We run coding classes in schools, and we own, lend out and repair the equipment ourselves.
We want a small programmable robot car for children of eight and over, used on tables, floors and printed mats.

1. Quantity: 3,000 cars a year.
2. It takes programs through our micro USB cables, which also charge it, and commands from a tablet by Bluetooth.
3. It runs at 0.3 m/s or more, and turns round on the spot inside the 150 mm squares of our mats.
4. It follows a dark tape line 19 mm wide, measures the distance ahead, and notices obstacles to either side of its nose.
5. It shows simple pictures and moving text, coloured light and sound.
6. One charge lasts a two-hour class.
7. It fits a storage compartment 120 mm long, 105 mm wide and 100 mm high, and weighs no more than 220 g.
8. It carries 50 g of toy bricks without toppling when it starts, stops or reverses. Our add-on parts bolt on with M4 screws 8 mm apart.
9. It withstands 30 N when pushed nose first against a wall, when gripped by its flanks, and when a brick is pressed on to its top.
10. A child will hold a wheel still, or put the battery in backwards. Neither may do damage.
11. It will fall off 750 mm tables, and should run on afterwards.
12. Children should see the working parts, but fingers should be kept off the electronics where the car is held and underneath.
13. Our technicians change batteries, motors, tyres and damaged covers with hand screwdrivers only.

The maker is a general manufacturer of small equipment, with machining, sheet metal, welding, printing, casting, plastics and rubber moulding, electronics assembly and finishing in house or nearby, and the usual catalogue suppliers.

## Design

**A car that turns in its own square**

The 150 mm square decides the drive. A steered axle can't turn on the spot, so I steer by the difference between wheel speeds. Four driven wheels would do that too, but they scrub sideways and double the motor current. With two motors at their rated torque I expect 0.30 A, plus 0.21 A for the electronics. With four it would be 0.81 A, and 90% of a 1,200 mAh cell would last 1.3 hours. So I use two wheels and a ball caster under the nose.

The working parts should be seen, and a lot of electronics has to fit. A moulded body would hide the boards and still need them inside. One board as the whole chassis loses on width: the area of two 85 mm discs makes one disc of 85 × √2 = 120 mm, and the compartment allows 105. A rectangle of that area, 105 × 108 mm, would fill the whole width and leave none for side protection. So two round circuit boards, 85 mm across and 1.6 mm thick, are the chassis, one above the other. The lower one carries power, control and drives, and the upper one the display, lamps and obstacle sensors. Both are FR4, etched and routed, with the mounting holes drilled in the same process.

Three aluminium hexagon pillars, 30 mm long, hold the decks apart. The two plugs of the deck cable face each other and take 9.8 mm each, which leaves 10.4 mm for the wires to turn. Aluminium could short a track, so none runs under their ends.

**Motors, wheels and the urge to rear**

I hang two N20 gearmotors tail to tail under the lower deck. At 200 rpm on 34 mm wheels they give 200/60 × π × 34 = 356 mm/s. Rated torque is 0.015 N·m each, a push of 2 × 0.015/0.017 = 1.8 N. Bringing a laden car of 250 g to full speed in 0.2 s takes 0.45 N, so there is plenty.

At stall there is too much. The two motors could push with 0.12/0.017 = 7.1 N, so only grip sets the limit. I estimate that the car with 50 g of bricks balances on its axle at 23°, so it rears before the push reaches tan 23° = 0.42 of its weight. On a grippy mat a full start lifts the nose. I set the axle 9 mm behind the middle to keep weight forward, and add a tail skid 7 mm above the floor. It touches at about 16°, short of that balance.

The skid belongs to a moulded ABS tray that covers the solder joints underneath. The tray is only 3.6 mm deep. Its openings follow the caster, the line sensors and the motor sockets 0.7 mm off. Straight cuts would bare the board in gaps of 5.7 mm behind the sensors and 6.7 mm in front of the motor clamps. A moulded ABS lid, 6.2 mm above the floor, hides the motor plugs and their leads. One clamp screw from above holds it, and its tail straddles the tray's spine, so it can't turn.

Each motor lies in an ABS saddle, screwed from above. A foam pad squeezed from 1.5 to 1 mm presses it up with about 16 N. If a child's 30 N and the car's weight come down on one wheel, 32 N acts 6.25 mm outside the gearbox front, which is 200 N·mm. A new pad holds against it with 16 × 14.5 = 232 N·mm. But squeezed foam slackens, and a loss of 14% uses up the margin, so a firmer pad has to be chosen by its aged force. Hubs are moulded nylon, pressed on the D shafts, and the rubber tyres stretch over them. At 3,000 cars a year these small shapes justify moulds, and one clamp and one hub serve both sides.

**Armour that also takes the bricks**

Hands, walls and add-on parts all meet the car at its sides and nose. I hang three plates from the upper deck, laser-cut and bent from 1.5 mm aluminium 5052 and powder coated. A 30 N push at the foot of the front plate acts 31 mm below its tab. Across the row of screw holes that gives 930 N·mm over 10.8 mm³, or 86 MPa. A flank gripped 30 mm down sees about 100 MPa. The alloy yields at about 160. ABS of the same thickness, good for about 40, would break.

The plates carry M4 holes at 8 mm pitch. The same pitch joins them to the deck, two screws each. The square nuts are 7 mm wide, so each nut of a pair stops the other from turning and no spanner is needed.

Behind the armour, the nose push shears the three pillars: 10 N × 15 mm = 150 N·mm each, about 24 MPa. Nylon yields near 45, so it would bear this push but give way at 30 × 45/24 = 56 N, and a fall brings more. Aluminium holds to about 160 MPa, or 200 N. A press on the very edge of the upper deck, 35 mm outside the line between two pillars, bends the board to about 31 MPa, which FR4 bears easily.

**Sensing**

Two infrared pairs look down from the nose, 26.8 mm apart, astride the line. With 19 mm tape each axis lands 3.9 mm outside its edge. From 14.7 mm up, a 12° beam spreads about 3 mm, so I need narrow-beam parts. Two more pairs under the upper deck look out at 45°.

The distance ahead comes from two ultrasonic transducers on an upright board. It plugs into the deck by four pins, which makes it quick to replace and easy to bend. The pins' section of 0.175 mm³ yields at about 70 N·mm, and the top edge is 23 mm above the socket, so 3 N bends them. A child's hand can do that as well as a fall, so this stays open: the board needs a brace, perhaps from the hoop named under falls.

**Current and wires**

One 14500 lithium cell lies across the lower deck. It sits behind a protection circuit, a 2 A resettable fuse and a switch against a reversed cell. Each motor is limited to 0.6 A, with its own resettable fuse for a wheel that stays held. USB feeds the 5 V rail and stops the step-up converter, so the car can be programmed with its power switch off. I run the display at half its current, 0.175 A at the peak, and the controller adds up what it has lit and pauses the charger before the car passes 0.5 A. One flat cable of nine ways joins the decks in a slack loop behind the cell, and each motor has two short leads with a plug. Cell holder, displays, lamps, caster, sockets and switch are all catalogue parts.

**Putting it together and taking it apart**

The boards are soldered and tested first. The lower deck then receives the caster on its riser, pillars, belly guard, motors in their clamps, plug lid, and wheels. The cell and the cable follow. The armour is bolted to the upper deck while its underside is open. That deck goes on with three M2 screws, and the sensor board plugs in last.

To reach the cell or the motors' clamp screws, a technician unplugs the sensor board, takes out three screws and lifts the deck 45 mm on its cable. That also bares the screw of the plug lid, which comes off before a motor does. The side plates are cut away over the wheels, so a wheel pulls off sideways past them.

**Against the list**

- **Quantity:** the processes suit 3,000 a year; not costed.
- **USB and Bluetooth:** met on a 0.5 A port, at 0.43 A in usual running. With everything lit while charging, a display at full current would bring the car to 0.9 A. With the display's peak of 0.35 A halved and the charger's 0.28 A paused, it draws 0.9 − 0.175 − 0.28 = 0.445 A. The charger must pause for a full display alone too, which would otherwise bring the car to 0.43 − 0.032 + 0.175 = 0.573 A.
- **Speed:** met, 0.356 m/s. Even if 200 rpm is the unloaded speed, 0.12 × (1 − 0.3/0.356)/0.017 = 1.1 N of push is left at 0.3 m/s, far above the rolling drag.
- **Turning:** met; the farthest corner sweeps a circle of less than 124 mm. There are no encoders, so straight running has to be trimmed by hand.
- **Line, distance and obstacles:** to be tested. The obstacle sensors are the weak ones: I estimate that the armour itself returns 0.4 V, and a white wall 75 mm ahead adds only 0.13 V. If that is too little, the armour must be cut back in front of them.
- **Pictures, light and sound:** met, with 16 × 8 dots, two colour lamps and a buzzer, provided the display can still be read at half its current. That is to be tested in daylight.
- **Two hours:** not shown. A new cell at full motor load gives 1.08 Ah/0.51 A = 2.1 h, a margin of 6% on estimated currents. The dimmer display saves half of 0.063 A × 5/3.7, or 0.04 A. Without that the car would stop about two minutes early, after 1.08/0.55 = 1.96 h. An aged cell will give less, and misses once it holds under 2 × 0.51/1.08 = 94% of its charge. So the running current must come down, or a larger cell go in, before release. This has to be timed in a real lesson, with an aged cell too.
- **Size:** met, 104 × 91 × 87 mm. The hoop named under falls must keep within the 100 − 87 = 13 mm left above.
- **Mass:** not shown. I estimate 200 g as drawn. The hoop may add 220 − 200 = 20 g, so the car has to be weighed with it.
- **Bricks:** the M4 holes at 8 mm are there. Toppling is to be tested, above all in a snatch from full reverse to full ahead.
- **30 N:** holds on paper in plates, deck and pillars, but the motors' foam pads must be firmer to hold once aged. The gearbox bushes and the skid under a one-sided press, and a side plate gripped at one end only, are to be tested.
- **Held wheel, reversed cell:** protected; to be tested.
- **Falls:** I expect a miss. A 750 mm drop brings 0.2 × 9.81 × 0.75 = 1.5 J. The pillars bear 200 N across the car, so they may still yield if it stops in less than 1.5 J/200 N = 7.5 mm. Thicker pillars, or a bumper that gives by more than that, have to be worked out. Each pillar is held by two screws. A landing on the sensor board will bend its pins. A hoop screwed to the upper deck must take that landing. It must stay out of the ultrasonic beams and unscrew before the board is unplugged. Lamps, obstacle sensors and side plates leave its feet only a strip 13 mm wide, between the sensor board's socket and the displays. How a hoop can stand there, reach forward over the transducers and bear 1.5 J has to be worked out. Hoop and pillars then have to be drop-tested.
- **Working parts in view, fingers kept off:** met underneath, to be tested at the flanks and behind the front plate. The open decks show the parts, and the armour, belly guard and plug lid cover much of the electronics. The widest gap left underneath is 4.4 mm, between caster and line sensors at the very nose, which is too narrow for a child's finger. But the front plate's foot stands up to 10 mm ahead of the lower deck, and a small finger may get up behind it. At the flanks, where the car is held, the side plates end up to 9 mm above the lower deck in front of the wheels, and behind the wheels they stand up to 12 mm outside its rim. Wherever a finger gets in, the plate must reach lower or further in.
- **Repairs:** every screw has a cross recess, and tyres come off by hand. Pulling a wheel off its shaft is to be tested, since I estimate that pressing it on takes up to 125 N. If bare hands can't, the hub must grip less.

You won't find the hoop in the model that follows. The car can't be released without it, because running on after a fall is a point on your list.

design.py (build123d, millimetres) builds the pieces and their assembly, and ends with product, the parts list, where each made piece names the folder of its shop programs. Its other words: bodies: what moves as one, the first standing still; joins: how the copies of a body hold; joints: a tree, each at 0 in the pose drawn; holds_by: the pair that keeps a setting, or hand, or load; stops: copies that meet at the end of a range; couples: gears, screws, belts and cables; rolls: how it runs on the floor; cables: drawn only; order: each copy with the way it comes from, and how far; show: about six seconds of the product at work; along: threaded on before the wire is fixed; yearly: how many are made in a year; spec: the ratings, loads, sizes and flows of such a product; drives: what moves each axis; unit: two parts of one bought reducer or screw. Part 1 of 2:

FILE: design.py
"""Armoured two-deck teaching robot car. The nose points to -x, the car's left side lies at -y."""

import math
from collections import namedtuple

from build123d import *


# ---- Axes and levels
WHEEL_R = 17
AXLE_X = 9
WHEEL_Y = 31  # inner face of each wheel
WHEEL_W = 6.5
WHEEL_TURN = {"left": 295, "right": 220}  # where the shaft's flat faces, from the tail upward
CASTER_X = -34.5
MOTOR_W, MOTOR_H = 12, 10  # N20 gearmotor
BOARD_T = 1.6
PILLAR_L = 30
TAPE_T = 0.2  # keeps each motor's metal off the tracks of the lower deck
LOWER_Z = WHEEL_R + MOTOR_H / 2 + TAPE_T
UPPER_Z = LOWER_Z + BOARD_T + PILLAR_L
DECK_Z = UPPER_Z + BOARD_T

# ---- Decks
DECK_R = 42.5
NOTCH_FRONT, NOTCH_REAR, NOTCH_Y = -11.3, 27.2, 29.5  # wheel notches of the lower deck
NOTCH_R, HORN_R = 0.8, 2.5
PILLARS = [(-27.8, -16.6), (-27.8, 16.6), (27, 0)]
PILLAR_AF, PILLAR_THREAD = 4, 8  # aluminium, so no tracks run under their ends
M2_HOLE, M3_HOLE, M4_HOLE = 2.2, 3.2, 4.2
TAPPING_HOLE, TAPPING_PILOT = 2.4, 1.8  # for 2.2 mm thread-forming screws
BRICK_PITCH = 8  # toy brick grid
PAIR = (-BRICK_PITCH / 2, BRICK_PITCH / 2)
FRONT_PAIR_X, SIDE_PAIR_Y = -37.2, 36
ARMOUR_BOLTS = [(FRONT_PAIR_X, y) for y in PAIR] + [(x, side * SIDE_PAIR_Y) for side in (-1, 1) for x in PAIR]
GUARD_BOLTS = [(x, side * y) for x, y in ((-17.5, 33.5), (23.5, 17)) for side in (-1, 1)]
ISP_PINS, ISP_HOLE = [(x, y) for y in (6.5, 8.7, 10.9) for x in (-27, -29.2)], 0.5  # bare programming holes on the nose

# ---- Sensor face, about the point between the transducers
FACE_X, EYE_Z, EYE_Y = -19.6, DECK_Z + 17.8, 12.7
FACE_HALF, FACE_TOP, FACE_BOTTOM = 30.6, 13.8, -10.8
FACE_CORNER_X, FACE_CORNER_Y, FACE_CORNER_R = 28.5, 9.6, 6
CHIN_HALF, CHIN_ROOT, CHIN_Y = 9.7, 14.6, -16
CRYSTAL_Y = 7.8

# ---- Armour: 1.5 mm aluminium, one inside radius
SHEET_T, BEND_R = 1.52, 1.6
ARMOUR_HOLE = 4.5  # 4.3 after the powder
SQUARE_NUT_W, SQUARE_NUT_H = 7, 3.2
FRONT_X, FRONT_LEAN = -46.4, 6  # where the face meets the top tab; the face leans out toward the floor
FRONT_HALF, FRONT_DEPTH, FRONT_FOOT_HALF, FRONT_FOOT_R = 25.2, 32, 18, 3
FRONT_TAB_X, FRONT_TAB_HALF = -30.2, 11.3
FRONT_UPPER_PAIR, FRONT_LOWER_PAIR = (12.6, -8.8), (0, -24.3)
WING_ROOT, WING_ANGLE = ((24.8, -3.6), (22.2, -17)), 57
WING_TIPS = [(11.3, 11.5, 4), (-1.6, 13.8, 3)]  # along the bend, out from it, corner radius
SIDE_Y, SIDE_LEAN = 45.6, -4  # the skirt is tucked in toward the floor
SIDE_FRONT, SIDE_REAR = -20, 32.5
FLANGE_Y, FLANGE_FRONT, FLANGE_REAR = 29.5, -8, 22
SKIRT_HOLE_X, SKIRT_HOLE_Y = -0.5, -8.6
ARCH = [(15.5, -19, 2), (-2, -18.2, 10)]  # cut away over the wheel
TAB_ROOT, TAB_ANGLE = ((-19, -29), (-23, -7.3)), 38
TAB_TIPS, TAB_HOLE = [(21, 13.5, 4), (-4.5, 25.5, 4)], (9.3, 5.3)
FIN_ROOT, FIN_ANGLE = ((35.3, -9.4), (35.3, -31)), 25
FIN_TIPS, FIN_HOLE = [(24.5, 21.5, 5), (4, 15.5, 3)], (13.5, 5.5)

# ---- Belly guard: a moulded tray, whose rim bears on the lower deck
GUARD_DEEP, GUARD_EDGE_R = 3.6, 1.5
GUARD_WALL, GUARD_RIB = 1.3, 0.9
GUARD_NOSE_X, GUARD_NOSE_HALF, GUARD_RIB_X = -29.5, 17.5, -24.2
GUARD_GAP = 0.7  # round the caster, the line sensors and the motor sockets: too narrow for fingers
GUARD_SPINE, GUARD_BAY_X = 4.8, -8.5  # the spine between the motor bays, and where its rib begins
GUARD_BOSS_R, GUARD_BOSS_H, GUARD_PILOT = 2.6, 5, 2.15
GUARD_PEGS, GUARD_POST_R = [(-11, -13), (-11, 13)], 1.3
SKID_X, SKID_CLEAR = 35.5, 7  # the tail skid meets the floor at 16 degrees; with 50 g of bricks the car balances at 23
SKID_ROOT_R, SKID_TIP_R = 5, 3.4

# ---- Plug lid: a moulded tub under the motor plugs and their leads
LID_FRONT, LID_REAR, LID_HALF, LID_DEEP = -9.4, 17.4, 11.8, 16
LID_WALL, LID_PLAY = 1.4, 0.2
LID_TUB_L, LID_TAIL_HALF = 10, 7.8  # the tub ends at the motor clamps, and the tail wall stands between them
LID_BOLT = (-3, 0)

# ---- Mouldings
DRAFT, ROOT_R = 1, 0.5
SLOPE = math.tan(math.radians(DRAFT))
PEG_D, PEG_H, PEG_HOLE = 1.5, 1.3, 1.6  # two pegs locate each moulding under the lower deck
LEAD_IN = 0.3

# ---- Wheels
RIM_R, WINDOW_R, BOSS_R, SPOKE_W, SPOKES = 14, 11.3, 3.6, 3.8, 3
WINDOW_EDGE_R = 0.5
SLIT_W = 0.8  # opposite the flat; it lets the hub spring on to the shaft
BEAD_W, BEAD_H = 2, 0.6  # the rib that keeps the tyre on
BOSS_L = 2  # stops on the end of the shaft's flat
BORE_GRIP = 0.02
RIB_GRIP, RIB_R, RIB_L = 0.2, 0.25, 4.5  # across two crush ribs in the bore: twice the moulding's tolerance
TYRE_STRETCH, TYRE_EDGE = 0.3, 0.8
TREADS, TREAD_W, TREAD_DEEP = 60, 0.7, 0.4

# ---- Gearmotors and their clamps
MOTOR_Y = 28  # front of the gearbox
GEARBOX_L, CAN_L, CAN_WALL, END_CAP = 9, 15, 0.5, 1.5
GEAR_PLATES = [(-0.8, 0.8), (-5.4, 0.6), (-GEARBOX_L, 0.8)]  # z and thickness
GEAR_PIN_X, GEAR_RATIO = 3.4, 50
SHAFT_D, SHAFT_FLAT, SHAFT_L, FLAT_START = 3, 2.5, 9, 1
TERMINAL_X, TERMINAL_L = 4, 2
PAD_W, PAD_L, PAD_T, PAD_FITTED = 6, 9, 1.5, 1  # the saddle seats on the deck, and its foam pad presses the motor up with about 16 N
CLAMP_L, CLAMP_WALL, CLAMP_PLAY, CLAMP_HALF = 19.5, 1.5, 0.05, 10
CLAMP_BOLT_X, CLAMP_BOLT_Y, CLAMP_BOSS_R, CLAMP_BOSS_H = 8.5, 14.5, 2.3, 9
CLAMP_END_LEAN = 3  # the mould's core shuts on its cavity across the saddle's open ends
KEY_W, KEY_H, KEY_WALL, KEY_DRAFT = 6, PAD_FITTED + 0.8, 1, 3  # the key in the saddle's floor
CLAMP_DEEP = TAPE_T + MOTOR_H + PAD_FITTED
CLAMP_H = CLAMP_DEEP + CLAMP_WALL
CLAMP_BOSSES = [(side * CLAMP_BOLT_X, CLAMP_BOLT_Y - MOTOR_Y) for side in (-1, 1)]
CLAMP_PEGS = [(-CLAMP_BOLT_X, -3), (CLAMP_BOLT_X, -18)]
CLAMP_BOLTS = [(AXLE_X + x, side * CLAMP_BOLT_Y) for side in (-1, 1) for x, _ in CLAMP_BOSSES]

# ---- Caster, which is bought, and its riser
BALL_D, BALL_PLAY = 12, 0.15
ROLLER_D, ROLLER_PLAY, ROLLER_TILT = 3, 0.08, 50  # four small balls carry the large one
ROLLER_R = (BALL_D + ROLLER_D) / 2 * math.sin(math.radians(ROLLER_TILT))
ROLLER_Z = BALL_D / 2 + (BALL_D + ROLLER_D) / 2 * math.cos(math.radians(ROLLER_TILT))
CUP_R, CUP_BOTTOM, CUP_TOP = 7.6, 4, 14.5
EAR_Y, EAR_R, EAR_H = 7.5, 2.8, 7
CUP_WINDOW_W, CUP_WINDOW_Z = 2.4, 9.2
CAP_T, RISER_WALL = 1.2, 1.5
RISER_H = LOWER_Z - CUP_TOP - CAP_T
CROWN_HALF, CROWN_H, CROWN_PLAY = 4.9, 1, 0.1  # the cap's crown stands in the riser's hollow, and its flats clock it
RISER_PEGS = [(-4.2, 4.6), (4.2, -4.6)]
CASTER_BOLTS = [(CASTER_X, -EAR_Y), (CASTER_X, EAR_Y)]
PEG_HOLES = GUARD_PEGS + [(CASTER_X + x, y) for x, y in RISER_PEGS] + [(AXLE_X + side * x, side * (MOTOR_Y + y)) for side in (-1, 1) for x, y in CLAMP_PEGS]

# ---- Bought electrical parts
LEAD_L = BOARD_T + 0.8  # leads are clipped after soldering
CELL_D, CELL_L, CELL_Z = 14.5, 50.5, 8.6  # IEC 14500, at its largest
HOLDER_W, HOLDER_L, HOLDER_H, HOLDER_WALL = 16.8, 57, 15, 1.5
CELL_PLAY, CONTACT_T, CONTACT_FLANGE = 0.15, 0.8, 0.3
CELL_PLUS_Y = -HOLDER_L / 2 + HOLDER_WALL + CONTACT_T
CELL_SPRING_L = HOLDER_L - 2 * HOLDER_WALL - CONTACT_T - CONTACT_FLANGE - CELL_L
DISPLAY_X, DISPLAY_W, DISPLAY_H, DOT_PITCH, DOT_D, MASK_T = 7.5, 20, 6, 2.5, 1.9, 0.2
POTTING_W, POTTING_H = 19.5, 3
LAMP_D, LAMP_L, LAMP_FLANGE, LAMP_BEND = 8, 11, 9.2, 2.2
TRANSDUCER_D, TRANSDUCER_L, TRANSDUCER_MOUTH = 16, 12, 12.6
SOCKET_W, SOCKET_H, HEADER_PITCH, HEADER_PIN = 2.5, 8.5, 2.54, 0.64
HEADER_BACK = 1.4  # from the sensor board to the pins that go down into the socket
HEADER_RISE = 3  # from the socket's mouth to the pins that go into the sensor board
SENSOR_L, SENSOR_W, SENSOR_H, SENSOR_BEND = 8.8, 5.8, 7.5, 6.7
SENSOR_RIB_W, SENSOR_RIB_H = 1, 0.5
SENSOR_EYE_PITCH, SENSOR_LEAD_PITCH = 4.4, 2.54
SWITCH_L, SWITCH_W, SWITCH_H, SWITCH_TRAVEL = 12.7, 6.9, 8, 4
RADIO_L, RADIO_W = 22, 11
DECK_PLUG_X = 21.3
Connector = namedtuple("Connector", "ways pitch end wide high plug")
XH = Connector(9, 2.5, 2.45, 5.75, 7, 9.8)  # JST XH, between the decks
PH = Connector(2, 2, 1.95, 4.5, 6, 8)  # JST PH, to the motors


def row(count, pitch, x=0):
    """Pins along y, centred."""
    return [(x, (n - (count - 1) / 2) * pitch) for n in range(count)]


def on_top(x, y, turn=0):
    return Location((x, y, BOARD_T), (0, 0, turn))


def below(x, y, turn=0):
    return Location((x, y, 0), (0, 0, turn)) * Rot(180, 0, 0)


def at_rim(radius, angle):
    """On top of a deck, with the part's x pointing outward."""
    return on_top(radius * math.cos(math.radians(angle)), radius * math.sin(math.radians(angle)), angle)


# Each leaded or drawn part of a board: its places there, its pins and their hole (0: it is surface-mounted).
Fitted = namedtuple("Fitted", "places pins hole")
SENSOR_PINS = [(0, eye + lead) for _, eye in row(2, SENSOR_EYE_PITCH) for _, lead in row(2, SENSOR_LEAD_PITCH)]  # the emitter's two leads
HOLDER = Fitted([on_top(-17, 0)], row(2, HOLDER_L - 2 * HOLDER_WALL - CONTACT_FLANGE), 1.2)
SWITCH = Fitted([at_rim(36.5, 30)], row(3, 4.7), 1.6)
RECEIVER = Fitted([on_top(-29.2, 24.4)], row(3, 1.9), 0.8)
LINE_SENSOR = Fitted([below(-34.6, side * 13.4, side * 90) for side in (-1, 1)], SENSOR_PINS, 0.8)
LOWER_SOCKET = Fitted([on_top(DECK_PLUG_X, 0)], row(XH.ways, XH.pitch), 0.95)
MOTOR_SOCKET = Fitted([below(-5, side * 7) for side in (-1, 1)], row(PH.ways, PH.pitch), 0.75)
RADIO = Fitted([on_top(5, 23)], [], 0)
BUZZER = Fitted([on_top(-2.5, -24)], [], 0)
BUTTON = Fitted([on_top(22.8, -24.7)], [], 0)
USB = Fitted([at_rim(39.8, -22)], row(2, 6.2, -0.8), 0.8)  # a micro B plug passes 6 from the left fin; the shell's two legs go through the deck
DISPLAY = Fitted([on_top(DISPLAY_X, side * DISPLAY_W / 2) for side in (-1, 1)], row(8, DOT_PITCH, 7.5) + row(8, DOT_PITCH, -7.5)[::-1], 0.8)  # anticlockwise from the left rear
LAMP = Fitted([on_top(-21.3, side * 22.9) for side in (-1, 1)], row(4, 1.5), 0.8)
OBSTACLE_SENSOR = Fitted([below(-16.2, side * 28.3, -side * 45) for side in (-1, 1)], SENSOR_PINS, 0.8)
FACE_SOCKET = Fitted([on_top(FACE_X + BOARD_T + HEADER_BACK, 0)], row(4, HEADER_PITCH), 1.0)
UPPER_SOCKET = Fitted([below(DECK_PLUG_X, 0)], LOWER_SOCKET.pins, LOWER_SOCKET.hole)
TRANSDUCER = Fitted([on_top(side * EYE_Y, 0) for side in (-1, 1)], row(2, 10), 1.2)
CRYSTAL = Fitted([on_top(0, CRYSTAL_Y, 90)], row(2, 4.88), 0.8)
HEADER = Fitted([below(0, DECK_Z + SOCKET_H + HEADER_RISE - EYE_Z, -90)], FACE_SOCKET.pins, 1.1)

UP = Align.CENTER, Align.CENTER, Align.MIN
DOWN = Align.CENTER, Align.CENTER, Align.MAX
FLIP = Rot(180, 0, 0)


def pin_places(part, place):
    return [tuple((place * Pos(*pin)).position)[:2] for pin in part.pins]


def outline(corners):
    """A polygon of (x, y) and (x, y, corner radius)."""
    with BuildSketch() as sketch:
        Polygon(*[corner[:2] for corner in corners], align=None)
        for x, y, radius in (corner for corner in corners if len(corner) == 3):
            fillet(sketch.vertices().sort_by_distance((x, y, 0))[0], radius)
    return sketch.sketch


def holes(*groups):
    """Circles, from pairs of a diameter and its places."""
    with BuildSketch() as sketch:
        for diameter, places in groups:
            with Locations(*places):
                Circle(diameter / 2)
    return sketch.sketch


def pin_holes(*parts):
    return [(part.hole, pin_places(part, place)) for part in parts for place in part.places]


def pegs(places, z=0):
    """Locating pegs with a lead-in, standing on a face at z."""
    with BuildPart() as pins:
        with Locations(*[(x, y, z) for x, y in places]):
            Cylinder(PEG_D / 2, PEG_H, align=UP)
        chamfer(pins.edges().group_by(Axis.Z)[-1], LEAD_IN)
    return pins.part


def pilots(places, diameter, depth, z=0, draft=0):
    """Holes for thread-forming screws, with a lead-in, down from a face at z."""
    with BuildPart() as pins:
        extrude(Pos(0, 0, z) * holes((diameter, places)), -depth, taper=draft)
        with Locations(*[(x, y, z) for x, y in places]):
            Cone(diameter / 2 - LEAD_IN / 2, diameter / 2 + LEAD_IN, 3 * LEAD_IN, align=DOWN)
    return pins.part


def leads(pins, diameter, top=0.5):
    with BuildPart() as wires:
        with Locations(*[(x, y, top) for x, y in pins]):
            Cylinder(diameter / 2, LEAD_L + top, align=DOWN)
    return wires.part


# ---------------------------------------------------------------- circuit boards


def lower_outline():
    with BuildSketch() as deck:
        Circle(DECK_R)
        with Locations(*[((NOTCH_FRONT + NOTCH_REAR) / 2, side * (NOTCH_Y + DECK_R / 2)) for side in (-1, 1)]):
            RectangleRounded(NOTCH_REAR - NOTCH_FRONT, DECK_R, NOTCH_R, mode=Mode.SUBTRACT)
        for x, radius in ((NOTCH_FRONT, HORN_R), (NOTCH_REAR, NOTCH_R)):
            fillet([v for v in deck.vertices() if abs(v.X - x) < 0.01 and math.hypot(v.X, v.Y) > DECK_R - 0.01], radius)
    return deck.sketch


def face_outline():
    with BuildSketch() as face:
        with BuildLine():
            ThreePointArc((-FACE_CORNER_X, FACE_CORNER_Y), (0, FACE_TOP), (FACE_CORNER_X, FACE_CORNER_Y))
            for side in (-1, 1):
                ThreePointArc((side * FACE_CORNER_X, FACE_CORNER_Y), (side * FACE_HALF, 0), (side * FACE_CORNER_X, FACE_BOTTOM))
                Polyline((side * FACE_CORNER_X, FACE_BOTTOM), (side * CHIN_ROOT, FACE_BOTTOM), (side * CHIN_HALF, CHIN_Y))
            Line((-CHIN_HALF, CHIN_Y), (CHIN_HALF, CHIN_Y))
        make_face()
        fillet([v for v in face.vertices() if abs(v.X) > CHIN_ROOT + 1], FACE_CORNER_R)
        fillet([v for v in face.vertices() if abs(abs(v.X) - CHIN_ROOT) < 0.01], 1)
    return face.sketch


def make_lower_deck():
    with BuildPart() as deck:
        extrude(lower_outline(), BOARD_T)
        extrude(holes((M2_HOLE, PILLARS), (TAPPING_HOLE, CASTER_BOLTS + CLAMP_BOLTS + [LID_BOLT]), (M3_HOLE, GUARD_BOLTS), (PEG_HOLE, PEG_HOLES), (ISP_HOLE, ISP_PINS),
                      *pin_holes(HOLDER, SWITCH, RECEIVER, LINE_SENSOR, LOWER_SOCKET, MOTOR_SOCKET, USB)), BOARD_T, mode=Mode.SUBTRACT)
    return deck.part


def make_upper_deck():
    with BuildPart() as deck:
        Cylinder(DECK_R, BOARD_T, align=UP)
        extrude(holes((M2_HOLE, PILLARS), (M4_HOLE, ARMOUR_BOLTS), *pin_holes(DISPLAY, LAMP, OBSTACLE_SENSOR, FACE_SOCKET, UPPER_SOCKET)), BOARD_T, mode=Mode.SUBTRACT)
    return deck.part


def make_sensor_board():
    with BuildPart() as board:
        extrude(face_outline(), BOARD_T)
        extrude(holes(*pin_holes(TRANSDUCER, CRYSTAL, HEADER)), BOARD_T, mode=Mode.SUBTRACT)
    return board.part


# ---------------------------------------------------------------- armour

# A plate is a panel, whose z points into the car, and flanges that are bent in from its edges.
# A flange lies to the left of its root; its corners and holes are given along the root and out from the bend.
Plate = namedtuple("Plate", "plane corners holes flanges")
Flange = namedtuple("Flange", "root angle tips holes")


def setback(angle):
    return (BEND_R + SHEET_T) * math.tan(math.radians(angle / 2))


def flange_corners(flange):
    return [(0, 0), (math.dist(*flange.root), 0), *flange.tips]


def front_plate_layout():
    lean, angle = math.radians(FRONT_LEAN), 90 - FRONT_LEAN
    top, start = -setback(angle), FRONT_X + setback(angle)
    (upper_x, upper_y), (lower_x, lower_y) = WING_ROOT
    half = [(FRONT_HALF, top), *WING_ROOT, (FRONT_FOOT_HALF, -FRONT_DEPTH, FRONT_FOOT_R)]
    pairs = [(side * FRONT_UPPER_PAIR[0], FRONT_UPPER_PAIR[1]) for side in (-1, 1)] + [FRONT_LOWER_PAIR]
    right_wing = Flange(WING_ROOT, WING_ANGLE, WING_TIPS, [])
    left_wing = Flange(((-lower_x, lower_y), (-upper_x, upper_y)), WING_ANGLE, [(math.dist(*WING_ROOT) - u, v, r) for u, v, r in WING_TIPS[::-1]], [])
    tab = Flange(((-FRONT_HALF, top), (FRONT_HALF, top)), angle, [(FRONT_HALF + side * FRONT_TAB_HALF, FRONT_TAB_X - start, 2) for side in (1, -1)],
                 [(FRONT_HALF + y, FRONT_PAIR_X - start) for y in PAIR])
    return Plate(Plane((FRONT_X, 0, SHEET_T), (0, 1, 0), (math.cos(lean), 0, -math.sin(lean))),
                 half + [(-x, *rest) for x, *rest in half[::-1]], [(x + step, y) for x, y in pairs for step in PAIR], [right_wing, left_wing, tab])


def side_plate_layout():
    """The right side plate."""
    lean, angle = math.radians(SIDE_LEAN), 90 - SIDE_LEAN
    top, start = -setback(angle), SIDE_Y - setback(angle)
    tab = Flange(TAB_ROOT, TAB_ANGLE, TAB_TIPS, [(TAB_HOLE[0], TAB_HOLE[1] + n * BRICK_PITCH) for n in range(2)])
    fin = Flange(FIN_ROOT, FIN_ANGLE, FIN_TIPS, [(FIN_HOLE[0], FIN_HOLE[1] + n * BRICK_PITCH) for n in range(2)])
    flange = Flange(((SIDE_FRONT, top), (SIDE_REAR, top)), angle, [(x - SIDE_FRONT, start - FLANGE_Y, 2) for x in (FLANGE_REAR, FLANGE_FRONT)],
                    [(PAIR[0] + n * BRICK_PITCH - SIDE_FRONT, start - SIDE_PAIR_Y) for n in range(4)])
    return Plate(Plane((0, SIDE_Y, SHEET_T), (1, 0, 0), (0, -math.cos(lean), -math.sin(lean))),
                 [*flange.root, *FIN_ROOT, *ARCH, *TAB_ROOT], [(SKIRT_HOLE_X + n * BRICK_PITCH, SKIRT_HOLE_Y) for n in range(3)], [tab, fin, flange])


def bent_plate(plate):
    with BuildPart() as sheet:
        extrude(plate.plane * outline(plate.corners), SHEET_T, dir=plate.plane.z_dir)
        extrude(plate.plane * holes((ARMOUR_HOLE, plate.holes)), SHEET_T, dir=plate.plane.z_dir, mode=Mode.SUBTRACT)
        for flange in plate.flanges:
            start, end = (plate.plane.from_local_coords(point) for point in flange.root)
            root = Plane(start, end - start, plate.plane.z_dir)
            with BuildSketch(Plane(start, root.x_dir, -root.y_dir)):
                Rectangle((end - start).length, SHEET_T, align=Align.MIN)
            revolve(axis=Axis(start + root.z_dir * (BEND_R + SHEET_T), root.x_dir), revolution_arc=flange.angle)
            bent = Plane(root.location * Pos(0, 0, BEND_R + SHEET_T) * Rot(flange.angle, 0, 0) * Pos(0, 0, -BEND_R - SHEET_T))
            extrude(bent * outline(flange_corners(flange)), SHEET_T, dir=bent.z_dir)
            if flange.holes:
                extrude(bent * holes((ARMOUR_HOLE, flange.holes)), SHEET_T, dir=bent.z_dir, mode=Mode.SUBTRACT)
    return sheet.part


def make_front_plate():
    return bent_plate(front_plate_layout())


def make_right_plate():
    return bent_plate(side_plate_layout())


def make_left_plate():
    with BuildPart() as plate:
        add(make_right_plate())
        mirror(about=Plane.XZ, mode=Mode.REPLACE)
    return plate.part


def guard_plan(inset=0):
    with BuildSketch() as plan:
        Circle(DECK_R - inset)
        with Locations(*[(NOTCH_FRONT - inset, side * (NOTCH_Y - inset + DECK_R / 2)) for side in (-1, 1)]):
            RectangleRounded(2 * DECK_R, DECK_R, NOTCH_R + inset, align=(Align.MIN, Align.CENTER), mode=Mode.SUBTRACT)
        fillet([v for v in plan.vertices() if math.hypot(v.X, v.Y) > DECK_R - inset - 0.01 and abs(v.Y) > 1], HORN_R - inset)
    return plan.sketch


def guard_tray(inset, edge_r):
    """The tray with its tail skid, solid; z = 0 is the underside of the deck."""
    floor, tip = inset - GUARD_DEEP, inset + SKID_CLEAR - LOWER_Z
    skid = outline([(0, floor), (SKID_ROOT_R - inset, floor), (SKID_TIP_R - inset, tip, SKID_TIP_R - inset - 0.5), (0, tip)])
    with BuildPart() as tray:
        extrude(guard_plan(inset), floor, taper=DRAFT)
        fillet(tray.faces().sort_by(Axis.Z)[0].edges(), edge_r)
        revolve(Pos(SKID_X, 0, 0) * (Plane.XZ * skid), Axis((SKID_X, 0, 0), (0, 0, 1)))
        fillet(tray.faces().filter_by(Axis.Z).sort_by(Axis.Z)[1].inner_wires()[0].edges(), ROOT_R)
    return tray.part


def guard_openings():
    """The nose is cut back to the line sensors, and each side has a bay for its motor clamp."""
    bay_half = CLAMP_BOLT_X + CLAMP_BOSS_R + 0.5
    with BuildSketch() as openings:
        with Locations((GUARD_NOSE_X, 0)):
            RectangleRounded(DECK_R, 2 * GUARD_NOSE_HALF, 1, align=(Align.MAX, Align.CENTER))
        with Locations(*[(AXLE_X, side * (GUARD_SPINE + DECK_R) / 2) for side in (-1, 1)]):
            RectangleRounded(2 * bay_half, DECK_R, 1.5)
    return openings.sketch


def make_belly_guard():
    floor = GUARD_WALL - GUARD_DEEP
    with BuildPart() as guard:
        add(guard_tray(0, GUARD_EDGE_R))
        add(guard_tray(GUARD_WALL, ROOT_R), mode=Mode.SUBTRACT)
        extrude(guard_openings(), -GUARD_DEEP, taper=-DRAFT, mode=Mode.SUBTRACT)
        with Locations((CASTER_X, 0)):
            Cone(CUP_R + GUARD_GAP + SLOPE * GUARD_DEEP, CUP_R + GUARD_GAP, GUARD_DEEP, align=DOWN, mode=Mode.SUBTRACT)
        with Locations(*[place.position for place in MOTOR_SOCKET.places]):
            Box(PH.wide + 2 * GUARD_GAP, connector_length(PH) + 2 * GUARD_GAP, GUARD_DEEP, align=DOWN, mode=Mode.SUBTRACT)
        with Locations(*GUARD_BOLTS):
            Cone(GUARD_BOSS_R + SLOPE * GUARD_DEEP, GUARD_BOSS_R, GUARD_DEEP, align=DOWN)
        with Locations(*[(x, y, -GUARD_DEEP) for x, y in GUARD_BOLTS]):
            Cone(GUARD_BOSS_R - 0.6, GUARD_BOSS_R, GUARD_BOSS_H - GUARD_DEEP, align=DOWN)
        with BuildSketch(Plane.XY.offset(floor)):  # ribs across the nose and along the spine, and two posts, keep the floor off the deck's parts
            with Locations((GUARD_RIB_X, 0)):
                Rectangle(GUARD_RIB, GUARD_NOSE_HALF, align=(Align.MIN, Align.CENTER))
            with Locations((GUARD_BAY_X, 0)):
                Rectangle(DECK_PLUG_X - GUARD_BAY_X - 2, GUARD_RIB, align=(Align.MIN, Align.CENTER))
            with Locations(*GUARD_PEGS):
                Circle(GUARD_POST_R)
        extrude(amount=-floor, taper=DRAFT)
        roots = guard.edges().filter_by(GeomType.CIRCLE).filter_by_position(Axis.Z, floor - 0.01, floor + 0.01)
        fillet([edge for edge in roots if edge.is_closed and edge.radius < GUARD_BOSS_R + ROOT_R], ROOT_R / 2)
        add(pegs(GUARD_PEGS))
        add(pilots(GUARD_BOLTS, GUARD_PILOT, GUARD_BOSS_H, draft=0.6), mode=Mode.SUBTRACT)
        with Locations(LID_BOLT):  # the plug lid's screw passes the spine in a sleeve
            Cone(2.25, 2.2, GUARD_DEEP, align=DOWN)
            Cylinder(TAPPING_HOLE / 2, GUARD_DEEP, align=DOWN, mode=Mode.SUBTRACT)
    return guard.part


def make_plug_lid():
    """z = 0 is the underside of the deck."""
    floor = LID_WALL - LID_DEEP
    with BuildPart() as lid:
        with Locations((LID_FRONT, 0, -LID_DEEP)):
            Box(LID_REAR - LID_FRONT, 2 * LID_HALF, LID_WALL, align=(Align.MIN, Align.CENTER, Align.MIN))
        with BuildSketch(Plane.XY.offset(floor)):
            with Locations((LID_FRONT, 0)):
                Rectangle(LID_TUB_L, 2 * LID_HALF, align=(Align.MIN, Align.CENTER))
        extrude(amount=-GUARD_DEEP - LID_PLAY - floor, taper=DRAFT)
        with BuildSketch(Plane.XY.offset(floor)):  # hollow, and open toward the motors
            with Locations((LID_FRONT + LID_WALL, 0)):
                Rectangle(LID_TUB_L, 2 * (LID_HALF - LID_WALL), align=(Align.MIN, Align.CENTER))
        extrude(amount=LID_DEEP, taper=-DRAFT, mode=Mode.SUBTRACT)
        with BuildSketch(Plane.XY.offset(floor)):
            with Locations((LID_REAR, 0)):
                Rectangle(LID_WALL, 2 * LID_TAIL_HALF, align=(Align.MAX, Align.CENTER))
        extrude(amount=-2 - floor, taper=DRAFT)
        with Locations((LID_REAR, 0, -GUARD_DEEP - LID_PLAY)):  # the tail straddles the guard's spine, so one screw is enough
            Box(2 * LID_WALL, GUARD_SPINE + LID_PLAY, GUARD_DEEP, align=UP, mode=Mode.SUBTRACT)
        with Locations((*LID_BOLT, floor)):
            Cone(GUARD_BOSS_R, GUARD_BOSS_R - 0.2, -GUARD_DEEP - floor, align=UP)
        add(pilots([LID_BOLT], TAPPING_PILOT, 6, -GUARD_DEEP), mode=Mode.SUBTRACT)
    return lid.part


# ---------------------------------------------------------------- wheels and drives


def d_section(diameter, flat):
    """The section of a 3 mm D shaft, with its flat toward +y."""
    with BuildSketch() as section:
        Circle(diameter / 2)
        with Locations((0, flat - diameter / 2)):
            Rectangle(diameter, diameter, align=(Align.CENTER, Align.MIN), mode=Mode.SUBTRACT)
    return section.sketch


def make_wheel_hub():
    middle, edge = WHEEL_W / 2, RIM_R - SLOPE * (WHEEL_W - BEAD_W) / 2
    bead = [(RIM_R, middle - BEAD_W / 2, 0.2), (RIM_R + BEAD_H - 0.05, middle - BEAD_W / 2 + 0.2), (RIM_R + BEAD_H, middle),
            (RIM_R + BEAD_H - 0.05, middle + BEAD_W / 2 - 0.2), (RIM_R, middle + BEAD_W / 2, 0.2)]
    with BuildPart() as hub:
        revolve(Plane.XZ * outline([(0, -BOSS_L), (BOSS_R - 0.3, -BOSS_L), (BOSS_R - 0.2, 0, ROOT_R), (edge, 0), *bead, (edge, WHEEL_W), (0, WHEEL_W)]), Axis.Z)
        with BuildSketch(Plane.XY.offset(WHEEL_W)) as windows:
            Circle(WINDOW_R)
            Circle(BOSS_R, mode=Mode.SUBTRACT)
            with PolarLocations(0, SPOKES, 90):
                Rectangle(RIM_R, SPOKE_W, align=(Align.MIN, Align.CENTER), mode=Mode.SUBTRACT)
            fillet([v for v in windows.vertices() if math.hypot(v.X, v.Y) > WINDOW_R - 0.01], 2.4)
            fillet([v for v in windows.vertices() if math.hypot(v.X, v.Y) < BOSS_R + 0.01], 1)
        extrude(amount=-WHEEL_W - BOSS_L, taper=-DRAFT, mode=Mode.SUBTRACT)
        fillet(hub.faces().sort_by(Axis.Z)[-1].inner_wires().edges(), WINDOW_EDGE_R)
        with PolarLocations(WINDOW_R - 0.5, SPOKES, 90):  # each spoke is cored from behind where it meets the rim
            Cone(1.6, 1.5, WHEEL_W - 1.8, align=UP, mode=Mode.SUBTRACT)
        extrude(Pos(0, 0, -BOSS_L) * d_section(SHAFT_D - BORE_GRIP, SHAFT_FLAT - BORE_GRIP), WHEEL_W + BOSS_L, mode=Mode.SUBTRACT)
        chamfer(hub.faces().sort_by(Axis.Z)[0].inner_wires()[0].edges(), 0.3)
        with Locations(*[(side * ((SHAFT_D - RIB_GRIP) / 2 + RIB_R), 0, WHEEL_W - RIB_L) for side in (-1, 1)]):
            Cylinder(RIB_R, RIB_L, align=UP)
            Cone(0.1, RIB_R, 1, align=DOWN)
        with BuildSketch(Plane.XY.offset(WHEEL_W)):
            Rectangle(SLIT_W, BOSS_R + 1, align=(Align.CENTER, Align.MAX))
        extrude(amount=-WHEEL_W - BOSS_L, taper=-DRAFT, mode=Mode.SUBTRACT)
    return hub.part


def make_tyre():
    bore, middle = RIM_R - TYRE_STRETCH, WHEEL_W / 2
    groove = [(bore, middle + BEAD_W / 2 + 0.1), (RIM_R + BEAD_H, middle + BEAD_W / 2 - 0.1), (RIM_R + BEAD_H, middle - BEAD_W / 2 + 0.1), (bore, middle - BEAD_W / 2 - 0.1)]
    with BuildPart() as tyre:
        revolve(Plane.XZ * outline([(bore, 0), (WHEEL_R, 0, TYRE_EDGE), (WHEEL_R, WHEEL_W, TYRE_EDGE), (bore, WHEEL_W), *groove]), Axis.Z)
        with BuildSketch():
            with PolarLocations(WHEEL_R - TREAD_DEEP + TREAD_W, TREADS, 180 / TREADS):
                SlotOverall(2 * TREAD_W, TREAD_W)
        extrude(amount=WHEEL_W, mode=Mode.SUBTRACT)
    return tyre.part


def make_motor_clamp():
    """A saddle under the deck: z = 0 on its flange, y = 0 at the front of the gearbox."""
    inner, floor = MOTOR_W / 2 + CLAMP_PLAY, -CLAMP_DEEP
    bed = [(inner, floor, ROOT_R), (inner - SLOPE * floor, -0.4), (inner + 0.5, 0)]
    key_front, key_rear = GEAR_PLATES[0][0] - CLAMP_PLAY, sum(GEAR_PLATES[1]) + CLAMP_PLAY
    key = Plane((0, (key_front + key_rear) / 2, floor))
    lean = CLAMP_H * math.tan(math.radians(CLAMP_END_LEAN))
    flank = outline([(-CLAMP_L, 0), (lean - CLAMP_L, -CLAMP_H), (-lean, -CLAMP_H), (0, 0)])
    with BuildPart() as clamp:
        with BuildSketch():
            Rectangle(2 * (inner + CLAMP_WALL + SLOPE * CLAMP_H), CLAMP_L, align=(Align.CENTER, Align.MAX))
        extrude(amount=-CLAMP_H, taper=DRAFT)
        extrude(Plane.YZ * flank, CLAMP_HALF, both=True, mode=Mode.INTERSECT)
        with BuildSketch():
            RectangleRounded(2 * CLAMP_HALF, CLAMP_L, 1, align=(Align.CENTER, Align.MAX))
        extrude(amount=-CLAMP_WALL, taper=CLAMP_END_LEAN)
        with Locations(*CLAMP_BOSSES):
            Cone(CLAMP_BOSS_R - SLOPE * CLAMP_BOSS_H / 2, CLAMP_BOSS_R, CLAMP_BOSS_H, align=DOWN)
        extrude(Plane.XZ * outline(bed + [(-x, *rest) for x, *rest in bed[::-1]]), CLAMP_L, dir=(0, -1, 0), mode=Mode.SUBTRACT)
        with BuildSketch(key):  # a hollow key drops in between the gearbox plates, and keeps the motor from sliding when its wheel is pressed on
            Rectangle(KEY_W, key_front - key_rear)
        extrude(amount=KEY_H, taper=KEY_DRAFT)
        with BuildSketch(key.offset(KEY_H).reverse()):
            Rectangle(KEY_W - 2 * KEY_WALL, key_front - key_rear - 2 * KEY_WALL)
        extrude(amount=KEY_H, taper=KEY_DRAFT, mode=Mode.SUBTRACT)
        with Locations(*[(side * (MOTOR_W + 1.2) / 2, 1.5 - CLAMP_L, floor) for side in (-1, 1)]):  # two ribs centre the can's tail
            Cone(0.8, 0.45, CLAMP_DEEP - 0.5, align=UP)
        add(pegs(CLAMP_PEGS))
        add(pilots(CLAMP_BOSSES, TAPPING_PILOT, CLAMP_BOSS_H), mode=Mode.SUBTRACT)
    return clamp.part


def make_clamp_pad():
    """Drawn at its free thickness."""
    with BuildPart() as pad:
        Box(PAD_W, PAD_L, PAD_T, align=(Align.CENTER, Align.MAX, Align.MIN))
    return pad.part


def make_insulating_tape():
    with BuildPart() as tape:
        Box(MOTOR_W, GEARBOX_L + CAN_L, TAPE_T, align=(Align.CENTER, Align.MAX, Align.MAX))
    return tape.part


def can_section(wall=0):
    with BuildSketch() as section:
        Circle(MOTOR_W / 2 - wall)
        Rectangle(MOTOR_W, MOTOR_H - 2 * wall, mode=Mode.INTERSECT)
    return section.sketch


def make_motor_can():
    """The gearmotor's parts share one origin: the front of the gearbox, with the shaft toward +z."""
    end = -GEARBOX_L - CAN_L
    with BuildPart() as can:
        extrude(Pos(0, 0, end) * can_section(), CAN_L)
        extrude(Pos(0, 0, end + END_CAP) * can_section(CAN_WALL), CAN_L - END_CAP - 1, mode=Mode.SUBTRACT)
        with BuildSketch(Plane.XY.offset(end + 4)):  # the two magnets
            add(can_section(CAN_WALL))
            Circle(4.2, mode=Mode.SUBTRACT)
            Rectangle(4, MOTOR_H, mode=Mode.SUBTRACT)
        extrude(amount=9)
        with Locations((0, 0, end)):
            Cylinder(2.4, 1, align=DOWN)  # rear bush
        with Locations((-TERMINAL_X, 0, end), (TERMINAL_X, 0, end)):
            Box(0.4, 1.5, TERMINAL_L, align=DOWN)
        with Locations((0, 0, end)):
            Cylinder(0.52, CAN_L, align=UP, mode=Mode.SUBTRACT)
    return can.part


def make_motor_rotor():
    end = -GEARBOX_L - CAN_L
    with BuildPart() as rotor:
        with Locations((0, 0, end + 0.05)):
            Cylinder(0.5, CAN_L + 1, align=UP)
        with Locations((0, 0, end + END_CAP + 0.05)):
            Cylinder(1.2, 3, align=UP)  # commutator
        with BuildSketch(Plane.XY.offset(end + 4.5)):  # three wound poles
            Circle(4)
            with PolarLocations(3.5, 3):
                Rectangle(2, 0.9, mode=Mode.SUBTRACT)
        extrude(amount=8)
        with Locations((0, 0, -GEARBOX_L + 0.05)):
            Cylinder(0.8, 3.4, align=UP)  # pinion
    return rotor.part


def make_gearbox_frame():
    with BuildPart() as frame:
        for z, thickness in GEAR_PLATES:
            with BuildSketch(Plane.XY.offset(z)):
                RectangleRounded(MOTOR_W, MOTOR_H, 0.6)
            extrude(amount=thickness)
        with Locations(*[(side * (MOTOR_W / 2 - 1.3), side * (MOTOR_H / 2 - 1.3)) for side in (-1, 1)]):
            Cylinder(1.1, GEARBOX_L, align=DOWN)  # posts
        Cylinder(2, 0.6, align=UP)  # output bush
        with Locations((0, 0, 1)):
            Cylinder(SHAFT_D / 2 + 0.02, GEARBOX_L + 1, align=DOWN, mode=Mode.SUBTRACT)
        with Locations((-GEAR_PIN_X, 0), (GEAR_PIN_X, 0)):
            Cylinder(0.5, GEARBOX_L, align=DOWN, mode=Mode.SUBTRACT)
    return frame.part


def make_gear_stack():
    with BuildPart() as stack:
        Cylinder(0.5, GEARBOX_L, align=DOWN)
        for z, radius, width in ((-8.1, 2.55, 0.8), (-7.3, 0.9, 1), (-6.3, 2.55, 0.8), (-4.7, 1.85, 0.8), (-3.9, 0.9, 3)):
            with Locations((0, 0, z)):
                Cylinder(radius, width, align=UP)
    return stack.part


def make_output_shaft():
    with BuildPart() as shaft:
        with Locations((0, 0, SHAFT_L)):
            Cylinder(SHAFT_D / 2, SHAFT_L - GEAR_PLATES[1][0], align=DOWN)
        chamfer(shaft.faces().sort_by(Axis.Z)[-1].edges(), 0.3)
        with Locations((0, SHAFT_FLAT - SHAFT_D / 2, FLAT_START)):
            Box(SHAFT_D, SHAFT_D, SHAFT_L, align=(Align.CENTER, Align.MIN, Align.MIN), mode=Mode.SUBTRACT)
        with Locations((0, 0, GEAR_PLATES[0][0] - 0.05)):
            Cylinder(2.45, 2.9, align=DOWN)  # last gear
    return shaft.part


# ---------------------------------------------------------------- caster

EARS = [(0, -EAR_Y), (0, EAR_Y)]
ROLLERS = [(ROLLER_R * math.cos(math.radians(a)), ROLLER_R * math.sin(math.radians(a))) for a in range(45, 360, 90)]


def caster_plan():
    with BuildSketch() as plan:
        Circle(CUP_R)
        with Locations(*EARS):
            Circle(EAR_R)
        fillet([v for v in plan.vertices() if math.hypot(v.X, v.Y) < CUP_R + 0.01 and abs(v.Y) > 1], ROOT_R)
    return plan.sketch


def crown_plan(play=0):
    with BuildSketch() as plan:
        Circle(CUP_R - RISER_WALL - play)
        Rectangle(2 * CUP_R, 2 * (CROWN_HALF - play), mode=Mode.INTERSECT)
        fillet(plan.vertices(), 1.5 - play)
    return plan.sketch


def make_caster_cup():
    """z = 0 is the floor."""
    seat, bore_h, height = BALL_D / 2 + BALL_PLAY, CUP_TOP - BALL_D / 2, CUP_TOP - CUP_BOTTOM
    with BuildPart() as cup:
        with Locations((0, 0, CUP_TOP)):
            Cone(CUP_R - SLOPE * height, CUP_R, height, align=DOWN)
        fillet(cup.faces().sort_by(Axis.Z)[0].edges(), 0.9)
        extrude(Pos(0, 0, CUP_TOP) * caster_plan(), -EAR_H, taper=DRAFT)
        with Locations((0, 0, BALL_D / 2)):
            Sphere(seat, arc_size2=0, align=DOWN, mode=Mode.SUBTRACT)  # the lip under the ball's middle keeps it in
            Cone(seat, seat + SLOPE * bore_h / 2, bore_h, align=UP, mode=Mode.SUBTRACT)
        with Locations(*[(x, y, CUP_WINDOW_Z) for x, y in ROLLERS]):
            Cone(ROLLER_D / 2 + ROLLER_PLAY, ROLLER_D / 2 + ROLLER_PLAY + 0.1, CUP_TOP - CUP_WINDOW_Z, align=UP, mode=Mode.SUBTRACT)
        with BuildSketch(Plane.XY.offset(CUP_WINDOW_Z)):
            with PolarLocations(CUP_R, 4, 45):
                Rectangle(3, CUP_WINDOW_W)
        extrude(amount=CUP_TOP - CUP_WINDOW_Z, taper=-DRAFT, mode=Mode.SUBTRACT)
        extrude(Pos(0, 0, CUP_TOP) * holes((TAPPING_PILOT, EARS)), -EAR_H, mode=Mode.SUBTRACT)
    return cup.part


def make_caster_cap():
    peg = CUP_TOP - ROLLER_Z - ROLLER_D / 2
    with BuildPart() as cap:
        extrude(caster_plan(), CAP_T)
        extrude(crown_plan(CROWN_PLAY), CAP_T + CROWN_H)
        chamfer(cap.faces().sort_by(Axis.Z)[-1].edges(), LEAD_IN)
        with Locations(*ROLLERS):  # four pegs bear on the small balls
            Cone(1.1, 1.2, peg, align=DOWN)
        extrude(holes((TAPPING_HOLE, EARS)), CAP_T, mode=Mode.SUBTRACT)
    return cap.part


def make_caster_riser():
    with BuildPart() as riser:
        extrude(caster_plan(), RISER_H, taper=DRAFT)
        extrude(crown_plan(), RISER_H - RISER_WALL, taper=DRAFT, mode=Mode.SUBTRACT)  # cored out from below
        fillet(riser.faces().filter_by(Axis.Z).sort_by(Axis.Z)[1].edges(), ROOT_R)
        add(pegs(RISER_PEGS, RISER_H))
        add(pilots(EARS, TAPPING_HOLE, RISER_H, RISER_H), mode=Mode.SUBTRACT)
    return riser.part


def make_ball(diameter):
    with BuildPart() as ball:
        Sphere(diameter / 2)
    return ball.part


# ---------------------------------------------------------------- bought electrical parts; z = 0 is the board


def make_cell_holder():
    inside = HOLDER_L - 2 * HOLDER_WALL
    with BuildPart() as holder:
        Box(HOLDER_W, HOLDER_L, CELL_Z - 1, align=UP)
        with BuildSketch(Plane.XZ):  # the clip in the middle
            with Locations((0, CELL_Z)):
                Circle(HOLDER_W / 2)
            Rectangle(HOLDER_W, CELL_Z + 3, align=(Align.CENTER, Align.MIN), mode=Mode.INTERSECT)
            Rectangle(HOLDER_W, CELL_Z, align=(Align.CENTER, Align.MIN))
        extrude(amount=9, both=True)
        wall = outline([(-HOLDER_W / 2, 0), (HOLDER_W / 2, 0), (HOLDER_W / 2, HOLDER_H, 4), (-HOLDER_W / 2, HOLDER_H, 4)])
        for offset_y in (-HOLDER_L / 2, inside / 2):
            extrude(Plane.XZ.offset(offset_y) * wall, HOLDER_WALL, dir=(0, -1, 0))
        with Locations((0, 0, CELL_Z + CELL_PLAY)):
            Cylinder(CELL_D / 2 + CELL_PLAY, inside, rotation=(90, 0, 0), mode=Mode.SUBTRACT)
        with Locations((0, 0, CELL_Z)):
            Cylinder(1.2, HOLDER_L, rotation=(90, 0, 0), mode=Mode.SUBTRACT)
        with Locations(*HOLDER.pins):
            Box(0.9, CONTACT_FLANGE, CELL_Z, align=UP, mode=Mode.SUBTRACT)
        with Locations(*[(-5, side * HOLDER_L / 2, 4) for side in (-1, 1)]):
            Box(2, 1.6, 4, mode=Mode.SUBTRACT)  # wire slots
    return holder.part


def make_holder_contact():
    """An eyelet with a split head and a solder tag, at the holder's +y end."""
    wall = Plane((0, HOLDER_L / 2 - HOLDER_WALL, CELL_Z), (1, 0, 0), (0, 1, 0))
    with BuildPart() as contact:
        with Locations(wall):
            Cylinder(3, CONTACT_FLANGE, align=DOWN)
            Cylinder(2, CONTACT_T, align=DOWN)
            Cylinder(1.2, HOLDER_WALL, align=UP)
        with BuildSketch(wall.offset(HOLDER_WALL)):
            Circle(1.4)
            with PolarLocations(1.7, 8):
                SlotOverall(1.6, 0.9)
        extrude(amount=0.4)
        with Locations(wall.offset(0.5)):
            Cylinder(0.8, 2, align=UP, mode=Mode.SUBTRACT)
        with Locations((*HOLDER.pins[1], CELL_Z - 2)):
            Box(0.9, CONTACT_FLANGE, CELL_Z - 2 + LEAD_L, align=DOWN)
    return contact.part


def make_holder_spring():
    with BuildPart() as spring:
        Cylinder(2.5, CELL_SPRING_L, align=UP)
        Cylinder(1.98, CELL_SPRING_L, align=UP, mode=Mode.SUBTRACT)
    return spring.part


def make_cell():
    with BuildPart() as cell:
        Cylinder(CELL_D / 2, CELL_L - 1.2, align=UP)
        chamfer(cell.edges().filter_by(GeomType.CIRCLE), 0.4)
        Cylinder(2.55, CELL_L, align=UP)
    return cell.part


def make_display_case():
    """The reflector: a tray with a well for each dot."""
    with BuildPart() as case:
        Box(DISPLAY_W, DISPLAY_W, DISPLAY_H - MASK_T, align=UP)
        Box(POTTING_W, POTTING_W, POTTING_H, align=UP, mode=Mode.SUBTRACT)
        with GridLocations(DOT_PITCH, DOT_PITCH, 8, 8):
            Cylinder(DOT_D / 2, DISPLAY_H, align=UP, mode=Mode.SUBTRACT)
    return case.part


def make_display_block():
    """The diodes and their pins, in the epoxy that fills the tray and its wells."""
    with BuildPart() as block:
        Box(POTTING_W, POTTING_W, POTTING_H, align=UP)
        with GridLocations(DOT_PITCH, DOT_PITCH, 8, 8):
            Cylinder(DOT_D / 2, DISPLAY_H - 0.05, align=UP)
        add(leads(DISPLAY.pins, 0.5))
    return block.part


def make_display_mask():
    with BuildPart() as mask:
        with BuildSketch(Plane.XY.offset(DISPLAY_H - MASK_T)):
            Rectangle(DISPLAY_W, DISPLAY_W)
            with GridLocations(DOT_PITCH, DOT_PITCH, 8, 8):
                Circle(DOT_D / 2, mode=Mode.SUBTRACT)
        extrude(amount=MASK_T)
    return mask.part


def make_lamp():
    """It lies on its flange and shines toward -x; its leads are bent down into the board."""
    height = LAMP_FLANGE / 2
    with BuildPart() as lamp:
        with Locations(Plane((-LAMP_BEND, 0, height), (0, 1, 0), (-1, 0, 0))):
            Cylinder(LAMP_FLANGE / 2, 1.8, align=UP)
            Cylinder(LAMP_D / 2, LAMP_L - LAMP_D / 2, align=UP)
            with Locations((0, 0, LAMP_L - LAMP_D / 2)):
                Sphere(LAMP_D / 2, arc_size1=0, align=UP)
        with Locations(*[(0.25, y, height + 0.25) for _, y in LAMP.pins]):
            Box(LAMP_BEND + 0.5, 0.5, 0.5, align=(Align.MAX, Align.CENTER, Align.MAX))
            Box(0.5, 0.5, height + 0.25 + LEAD_L, align=(Align.MAX, Align.CENTER, Align.MAX))
    return lamp.part


def make_transducer():
    with BuildPart() as can:
        Cylinder(TRANSDUCER_D / 2, TRANSDUCER_L, align=UP)
        fillet(can.faces().sort_by(Axis.Z)[-1].edges(), 0.7)
        with Locations((0, 0, 3)):
            Cylinder(TRANSDUCER_MOUTH / 2, TRANSDUCER_L, align=UP, mode=Mode.SUBTRACT)
            Cylinder(4, 1.5, align=UP)  # piezo disc
        with Locations((0, 0, 4.5)):
            Cone(1, 3.5, 2.5, align=UP)  # radiating cone
        add(leads(TRANSDUCER.pins, 0.9))
    return can.part


def make_transducer_screen():
    """A cup of black mesh inside the can's mouth."""
    with BuildPart() as screen:
        with Locations((0, 0, TRANSDUCER_L - 0.4)):
            Cylinder(TRANSDUCER_MOUTH / 2, TRANSDUCER_L - 3.4, align=DOWN)
        with Locations((0, 0, TRANSDUCER_L - 0.7)):
            Cylinder(TRANSDUCER_MOUTH / 2 - 0.3, TRANSDUCER_L, align=DOWN, mode=Mode.SUBTRACT)
        with BuildSketch(Plane.XY.offset(TRANSDUCER_L - 0.7)):
            with Locations(*[p for p in GridLocations(1, 1, 11, 11).local_locations if p.position.length < TRANSDUCER_MOUTH / 2 - 0.9]):
                Rectangle(0.4, 0.4)
        extrude(amount=0.3, mode=Mode.SUBTRACT)
    return screen.part


def make_crystal():
    """HC-49S case."""
    with BuildPart() as crystal:
        with BuildSketch():
            SlotOverall(11, 4.6, rotation=90)
        extrude(amount=0.6)
        with BuildSketch():
            SlotOverall(10.1, 3.7, rotation=90)
        extrude(amount=3.5)
        fillet(crystal.faces().sort_by(Axis.Z)[-1].edges(), 0.4)
        add(leads(CRYSTAL.pins, 0.45))
    return crystal.part

def make_face_socket():
    with BuildPart() as socket:
        Box(SOCKET_W, 4 * HEADER_PITCH + 0.4, SOCKET_H, align=UP)
        with BuildSketch(Plane.XY.offset(SOCKET_H)):
            with Locations(*FACE_SOCKET.pins):
                Rectangle(HEADER_PIN - 0.04, HEADER_PIN - 0.04)
        extrude(amount=-6.5, mode=Mode.SUBTRACT)
        with BuildSketch(Plane.XY.offset(SOCKET_H)):
            with Locations(*FACE_SOCKET.pins):
                Rectangle(1.4, 1.4)
        extrude(amount=-0.4, taper=45, mode=Mode.SUBTRACT)
        add(leads(FACE_SOCKET.pins, 0.6))
    return socket.part


def make_face_header():
    """2.54 mm angled header; its free pins point to +x. They alone carry the face: they bear its weight in a 30 g knock, and bend at 3 N on its top edge."""
    with BuildPart() as header:
        with Locations((HEADER_RISE, 0, 0)):
            Box(SOCKET_W, 4 * HEADER_PITCH, HEADER_BACK + SOCKET_W / 2, align=(Align.MAX, Align.CENTER, Align.MIN))
        with Locations(*[(-HEADER_PIN / 2, y, HEADER_BACK + HEADER_PIN / 2) for _, y in HEADER.pins]):
            Box(HEADER_RISE + 6.3, HEADER_PIN, HEADER_PIN, align=(Align.MIN, Align.CENTER, Align.MAX))
            Box(HEADER_PIN, HEADER_PIN, HEADER_BACK + BOARD_T + 0.6, align=(Align.MIN, Align.CENTER, Align.MAX))
    return header.part


def sensor_body():
    """A 3 mm emitter and a 3 mm phototransistor side by side in a black twin holder, looking toward +z."""
    eyes = row(2, SENSOR_EYE_PITCH)
    with BuildPart() as body:
        Box(SENSOR_W, SENSOR_L, SENSOR_H, align=UP)
        with Locations(*row(2, SENSOR_L - SENSOR_RIB_W, SENSOR_W / 2)):
            Box(SENSOR_RIB_H, SENSOR_RIB_W, SENSOR_H, align=(Align.MIN, Align.CENTER, Align.MIN))
        with Locations(*[(x, y, SENSOR_H) for x, y in eyes]):
            Cylinder(1.75, 2, align=DOWN, mode=Mode.SUBTRACT)
        with Locations(*[(x, y, SENSOR_H - 2) for x, y in eyes]):
            Sphere(1.5, arc_size1=0, align=UP)
    return body.part


def make_line_sensor():
    with BuildPart() as sensor:
        add(sensor_body())
        add(leads(LINE_SENSOR.pins, 0.5))
    return sensor.part


def make_obstacle_sensor():
    """It lies on its side and looks toward -x."""
    with BuildPart() as sensor:
        with Locations(Location((SENSOR_H - SENSOR_BEND, 0, SENSOR_W / 2), (0, -90, 0))):
            add(sensor_body())
        add(leads(OBSTACLE_SENSOR.pins, 0.5))
    return sensor.part


def make_receiver():
    with BuildPart() as receiver:
        Cylinder(2.5, 8.6, align=UP)
        fillet(receiver.faces().sort_by(Axis.Z)[-1].edges(), 2.2)
        Cylinder(2.9, 1, align=UP)
        add(leads(RECEIVER.pins, 0.5))
    return receiver.part


def make_switch_body():
    with BuildPart() as body:
        Box(SWITCH_W, SWITCH_L, SWITCH_H, align=UP)
        with Locations((0, 0, SWITCH_H)):
            Box(3.2, 4 + SWITCH_TRAVEL, 1, align=DOWN, mode=Mode.SUBTRACT)
        add(leads(SWITCH.pins, 1.2))
    return body.part


def make_switch_lever():
    with BuildPart() as lever:
        with Locations((0, -SWITCH_TRAVEL / 2, SWITCH_H - 0.95)):
            Box(3, 4, 5, align=UP)
    return lever.part


def make_radio():
    with BuildPart() as radio:
        Box(RADIO_L, RADIO_W, 0.8, align=UP)
        with Locations((5, 0, 0)):
            Box(5, 5, 1.7, align=UP)  # radio chip
        with Locations((-1, 2, 0)):
            Box(2.5, 3.2, 1.5, align=UP)  # its crystal; the aerial is printed on the front end
    return radio.part


def make_buzzer():
    with BuildPart() as buzzer:
        Cylinder(4.5, 5, align=UP)
        with Locations((0, 0, 5)):
            Cylinder(1, 2, align=DOWN, mode=Mode.SUBTRACT)
    return buzzer.part


def make_button():
    with BuildPart() as button:
        Box(6, 3.6, 1.8, align=UP)
        Box(3, 1.5, 2.6, align=UP)
    return button.part


def make_usb_socket():
    """USB micro B, mouth toward +x."""
    with BuildPart() as socket:
        extrude(Plane.YZ * outline([(-2.7, 0), (2.7, 0), (3.75, 1), (3.75, 2.5, 0.5), (-3.75, 2.5, 0.5), (-3.75, 1)]), 2.6, both=True)
        extrude(Plane.YZ.offset(2.6) * outline([(-2.6, 0.3), (2.6, 0.3), (3.45, 1.1), (3.45, 2.2), (-3.45, 2.2), (-3.45, 1.1)]), 3.5, dir=(-1, 0, 0), mode=Mode.SUBTRACT)
        with Locations((0, 0, 1.6)):
            Box(3.6, 5, 0.6)  # tongue
        add(leads(USB.pins, 0.55, 0.7))
    return socket.part


def connector_length(kind):
    return (kind.ways - 1) * kind.pitch + 2 * kind.end


def plug_section(kind, grip=0):
    """The plug's body with its two keys."""
    with BuildSketch() as section:
        Rectangle(kind.wide - 1.4 + grip, connector_length(kind) - 1.4 + grip)
        with Locations(*row(2, (kind.ways - 1) * kind.pitch, -kind.wide / 2 + 0.5)):
            Rectangle(1, 0.9)
    return section.sketch


def make_wire_socket(kind):
    with BuildPart() as socket:
        Box(kind.wide, connector_length(kind), kind.high, align=UP)
        extrude(Pos(0, 0, 1.8) * plug_section(kind), kind.high, mode=Mode.SUBTRACT)
        add(leads(row(kind.ways, kind.pitch), 0.6))
    return socket.part


def make_wire_plug(kind):
    with BuildPart() as plug:
        extrude(Pos(0, 0, 1.8) * plug_section(kind, 0.06), kind.plug - 1.8)
        with Locations((0, 0, kind.plug)):
            Box(kind.wide - 1.4, connector_length(kind), 0.8, align=DOWN)  # finger ledge
            with Locations(*row(kind.ways, kind.pitch)):
                Box(1.6, 1.4, 1.5, align=DOWN, mode=Mode.SUBTRACT)
    return plug.part


# ---------------------------------------------------------------- fasteners


def make_pan_screw(d, length, head_d, head_h, point=0):
    """Cross-recess pan head; a thread-forming screw has a point."""
    tip = [(0.2, -length), (d / 2, point - length)] if point else [(0.38 * d, -length), (d / 2, 0.12 * d - length)]
    with BuildPart() as screw:
        revolve(Plane.XZ * outline([(0, -length), *tip, (d / 2, 0), (head_d / 2, 0), (head_d / 2, 0.8 * head_h, 0.6 * head_h), (head_d / 6, head_h), (0, head_h)]), Axis.Z)
        for turn in (0, 90):
            slot = outline([(-0.3 * head_d, head_h), (-0.08 * head_d, 0.3 * head_h), (0.08 * head_d, 0.3 * head_h), (0.3 * head_d, head_h)])
            extrude(Rot(0, 0, turn) * (Plane.XZ * slot), 0.06 * head_d, both=True, mode=Mode.SUBTRACT)
    return screw.part


def make_square_nut():
    """At the bricks' pitch each nut of a pair keeps the other from turning, so the armour needs no spanner"""
    with BuildPart() as nut:
        Box(SQUARE_NUT_W, SQUARE_NUT_W, SQUARE_NUT_H, align=UP)
        Cylinder(2, SQUARE_NUT_H, align=UP, mode=Mode.SUBTRACT)
    return nut.part
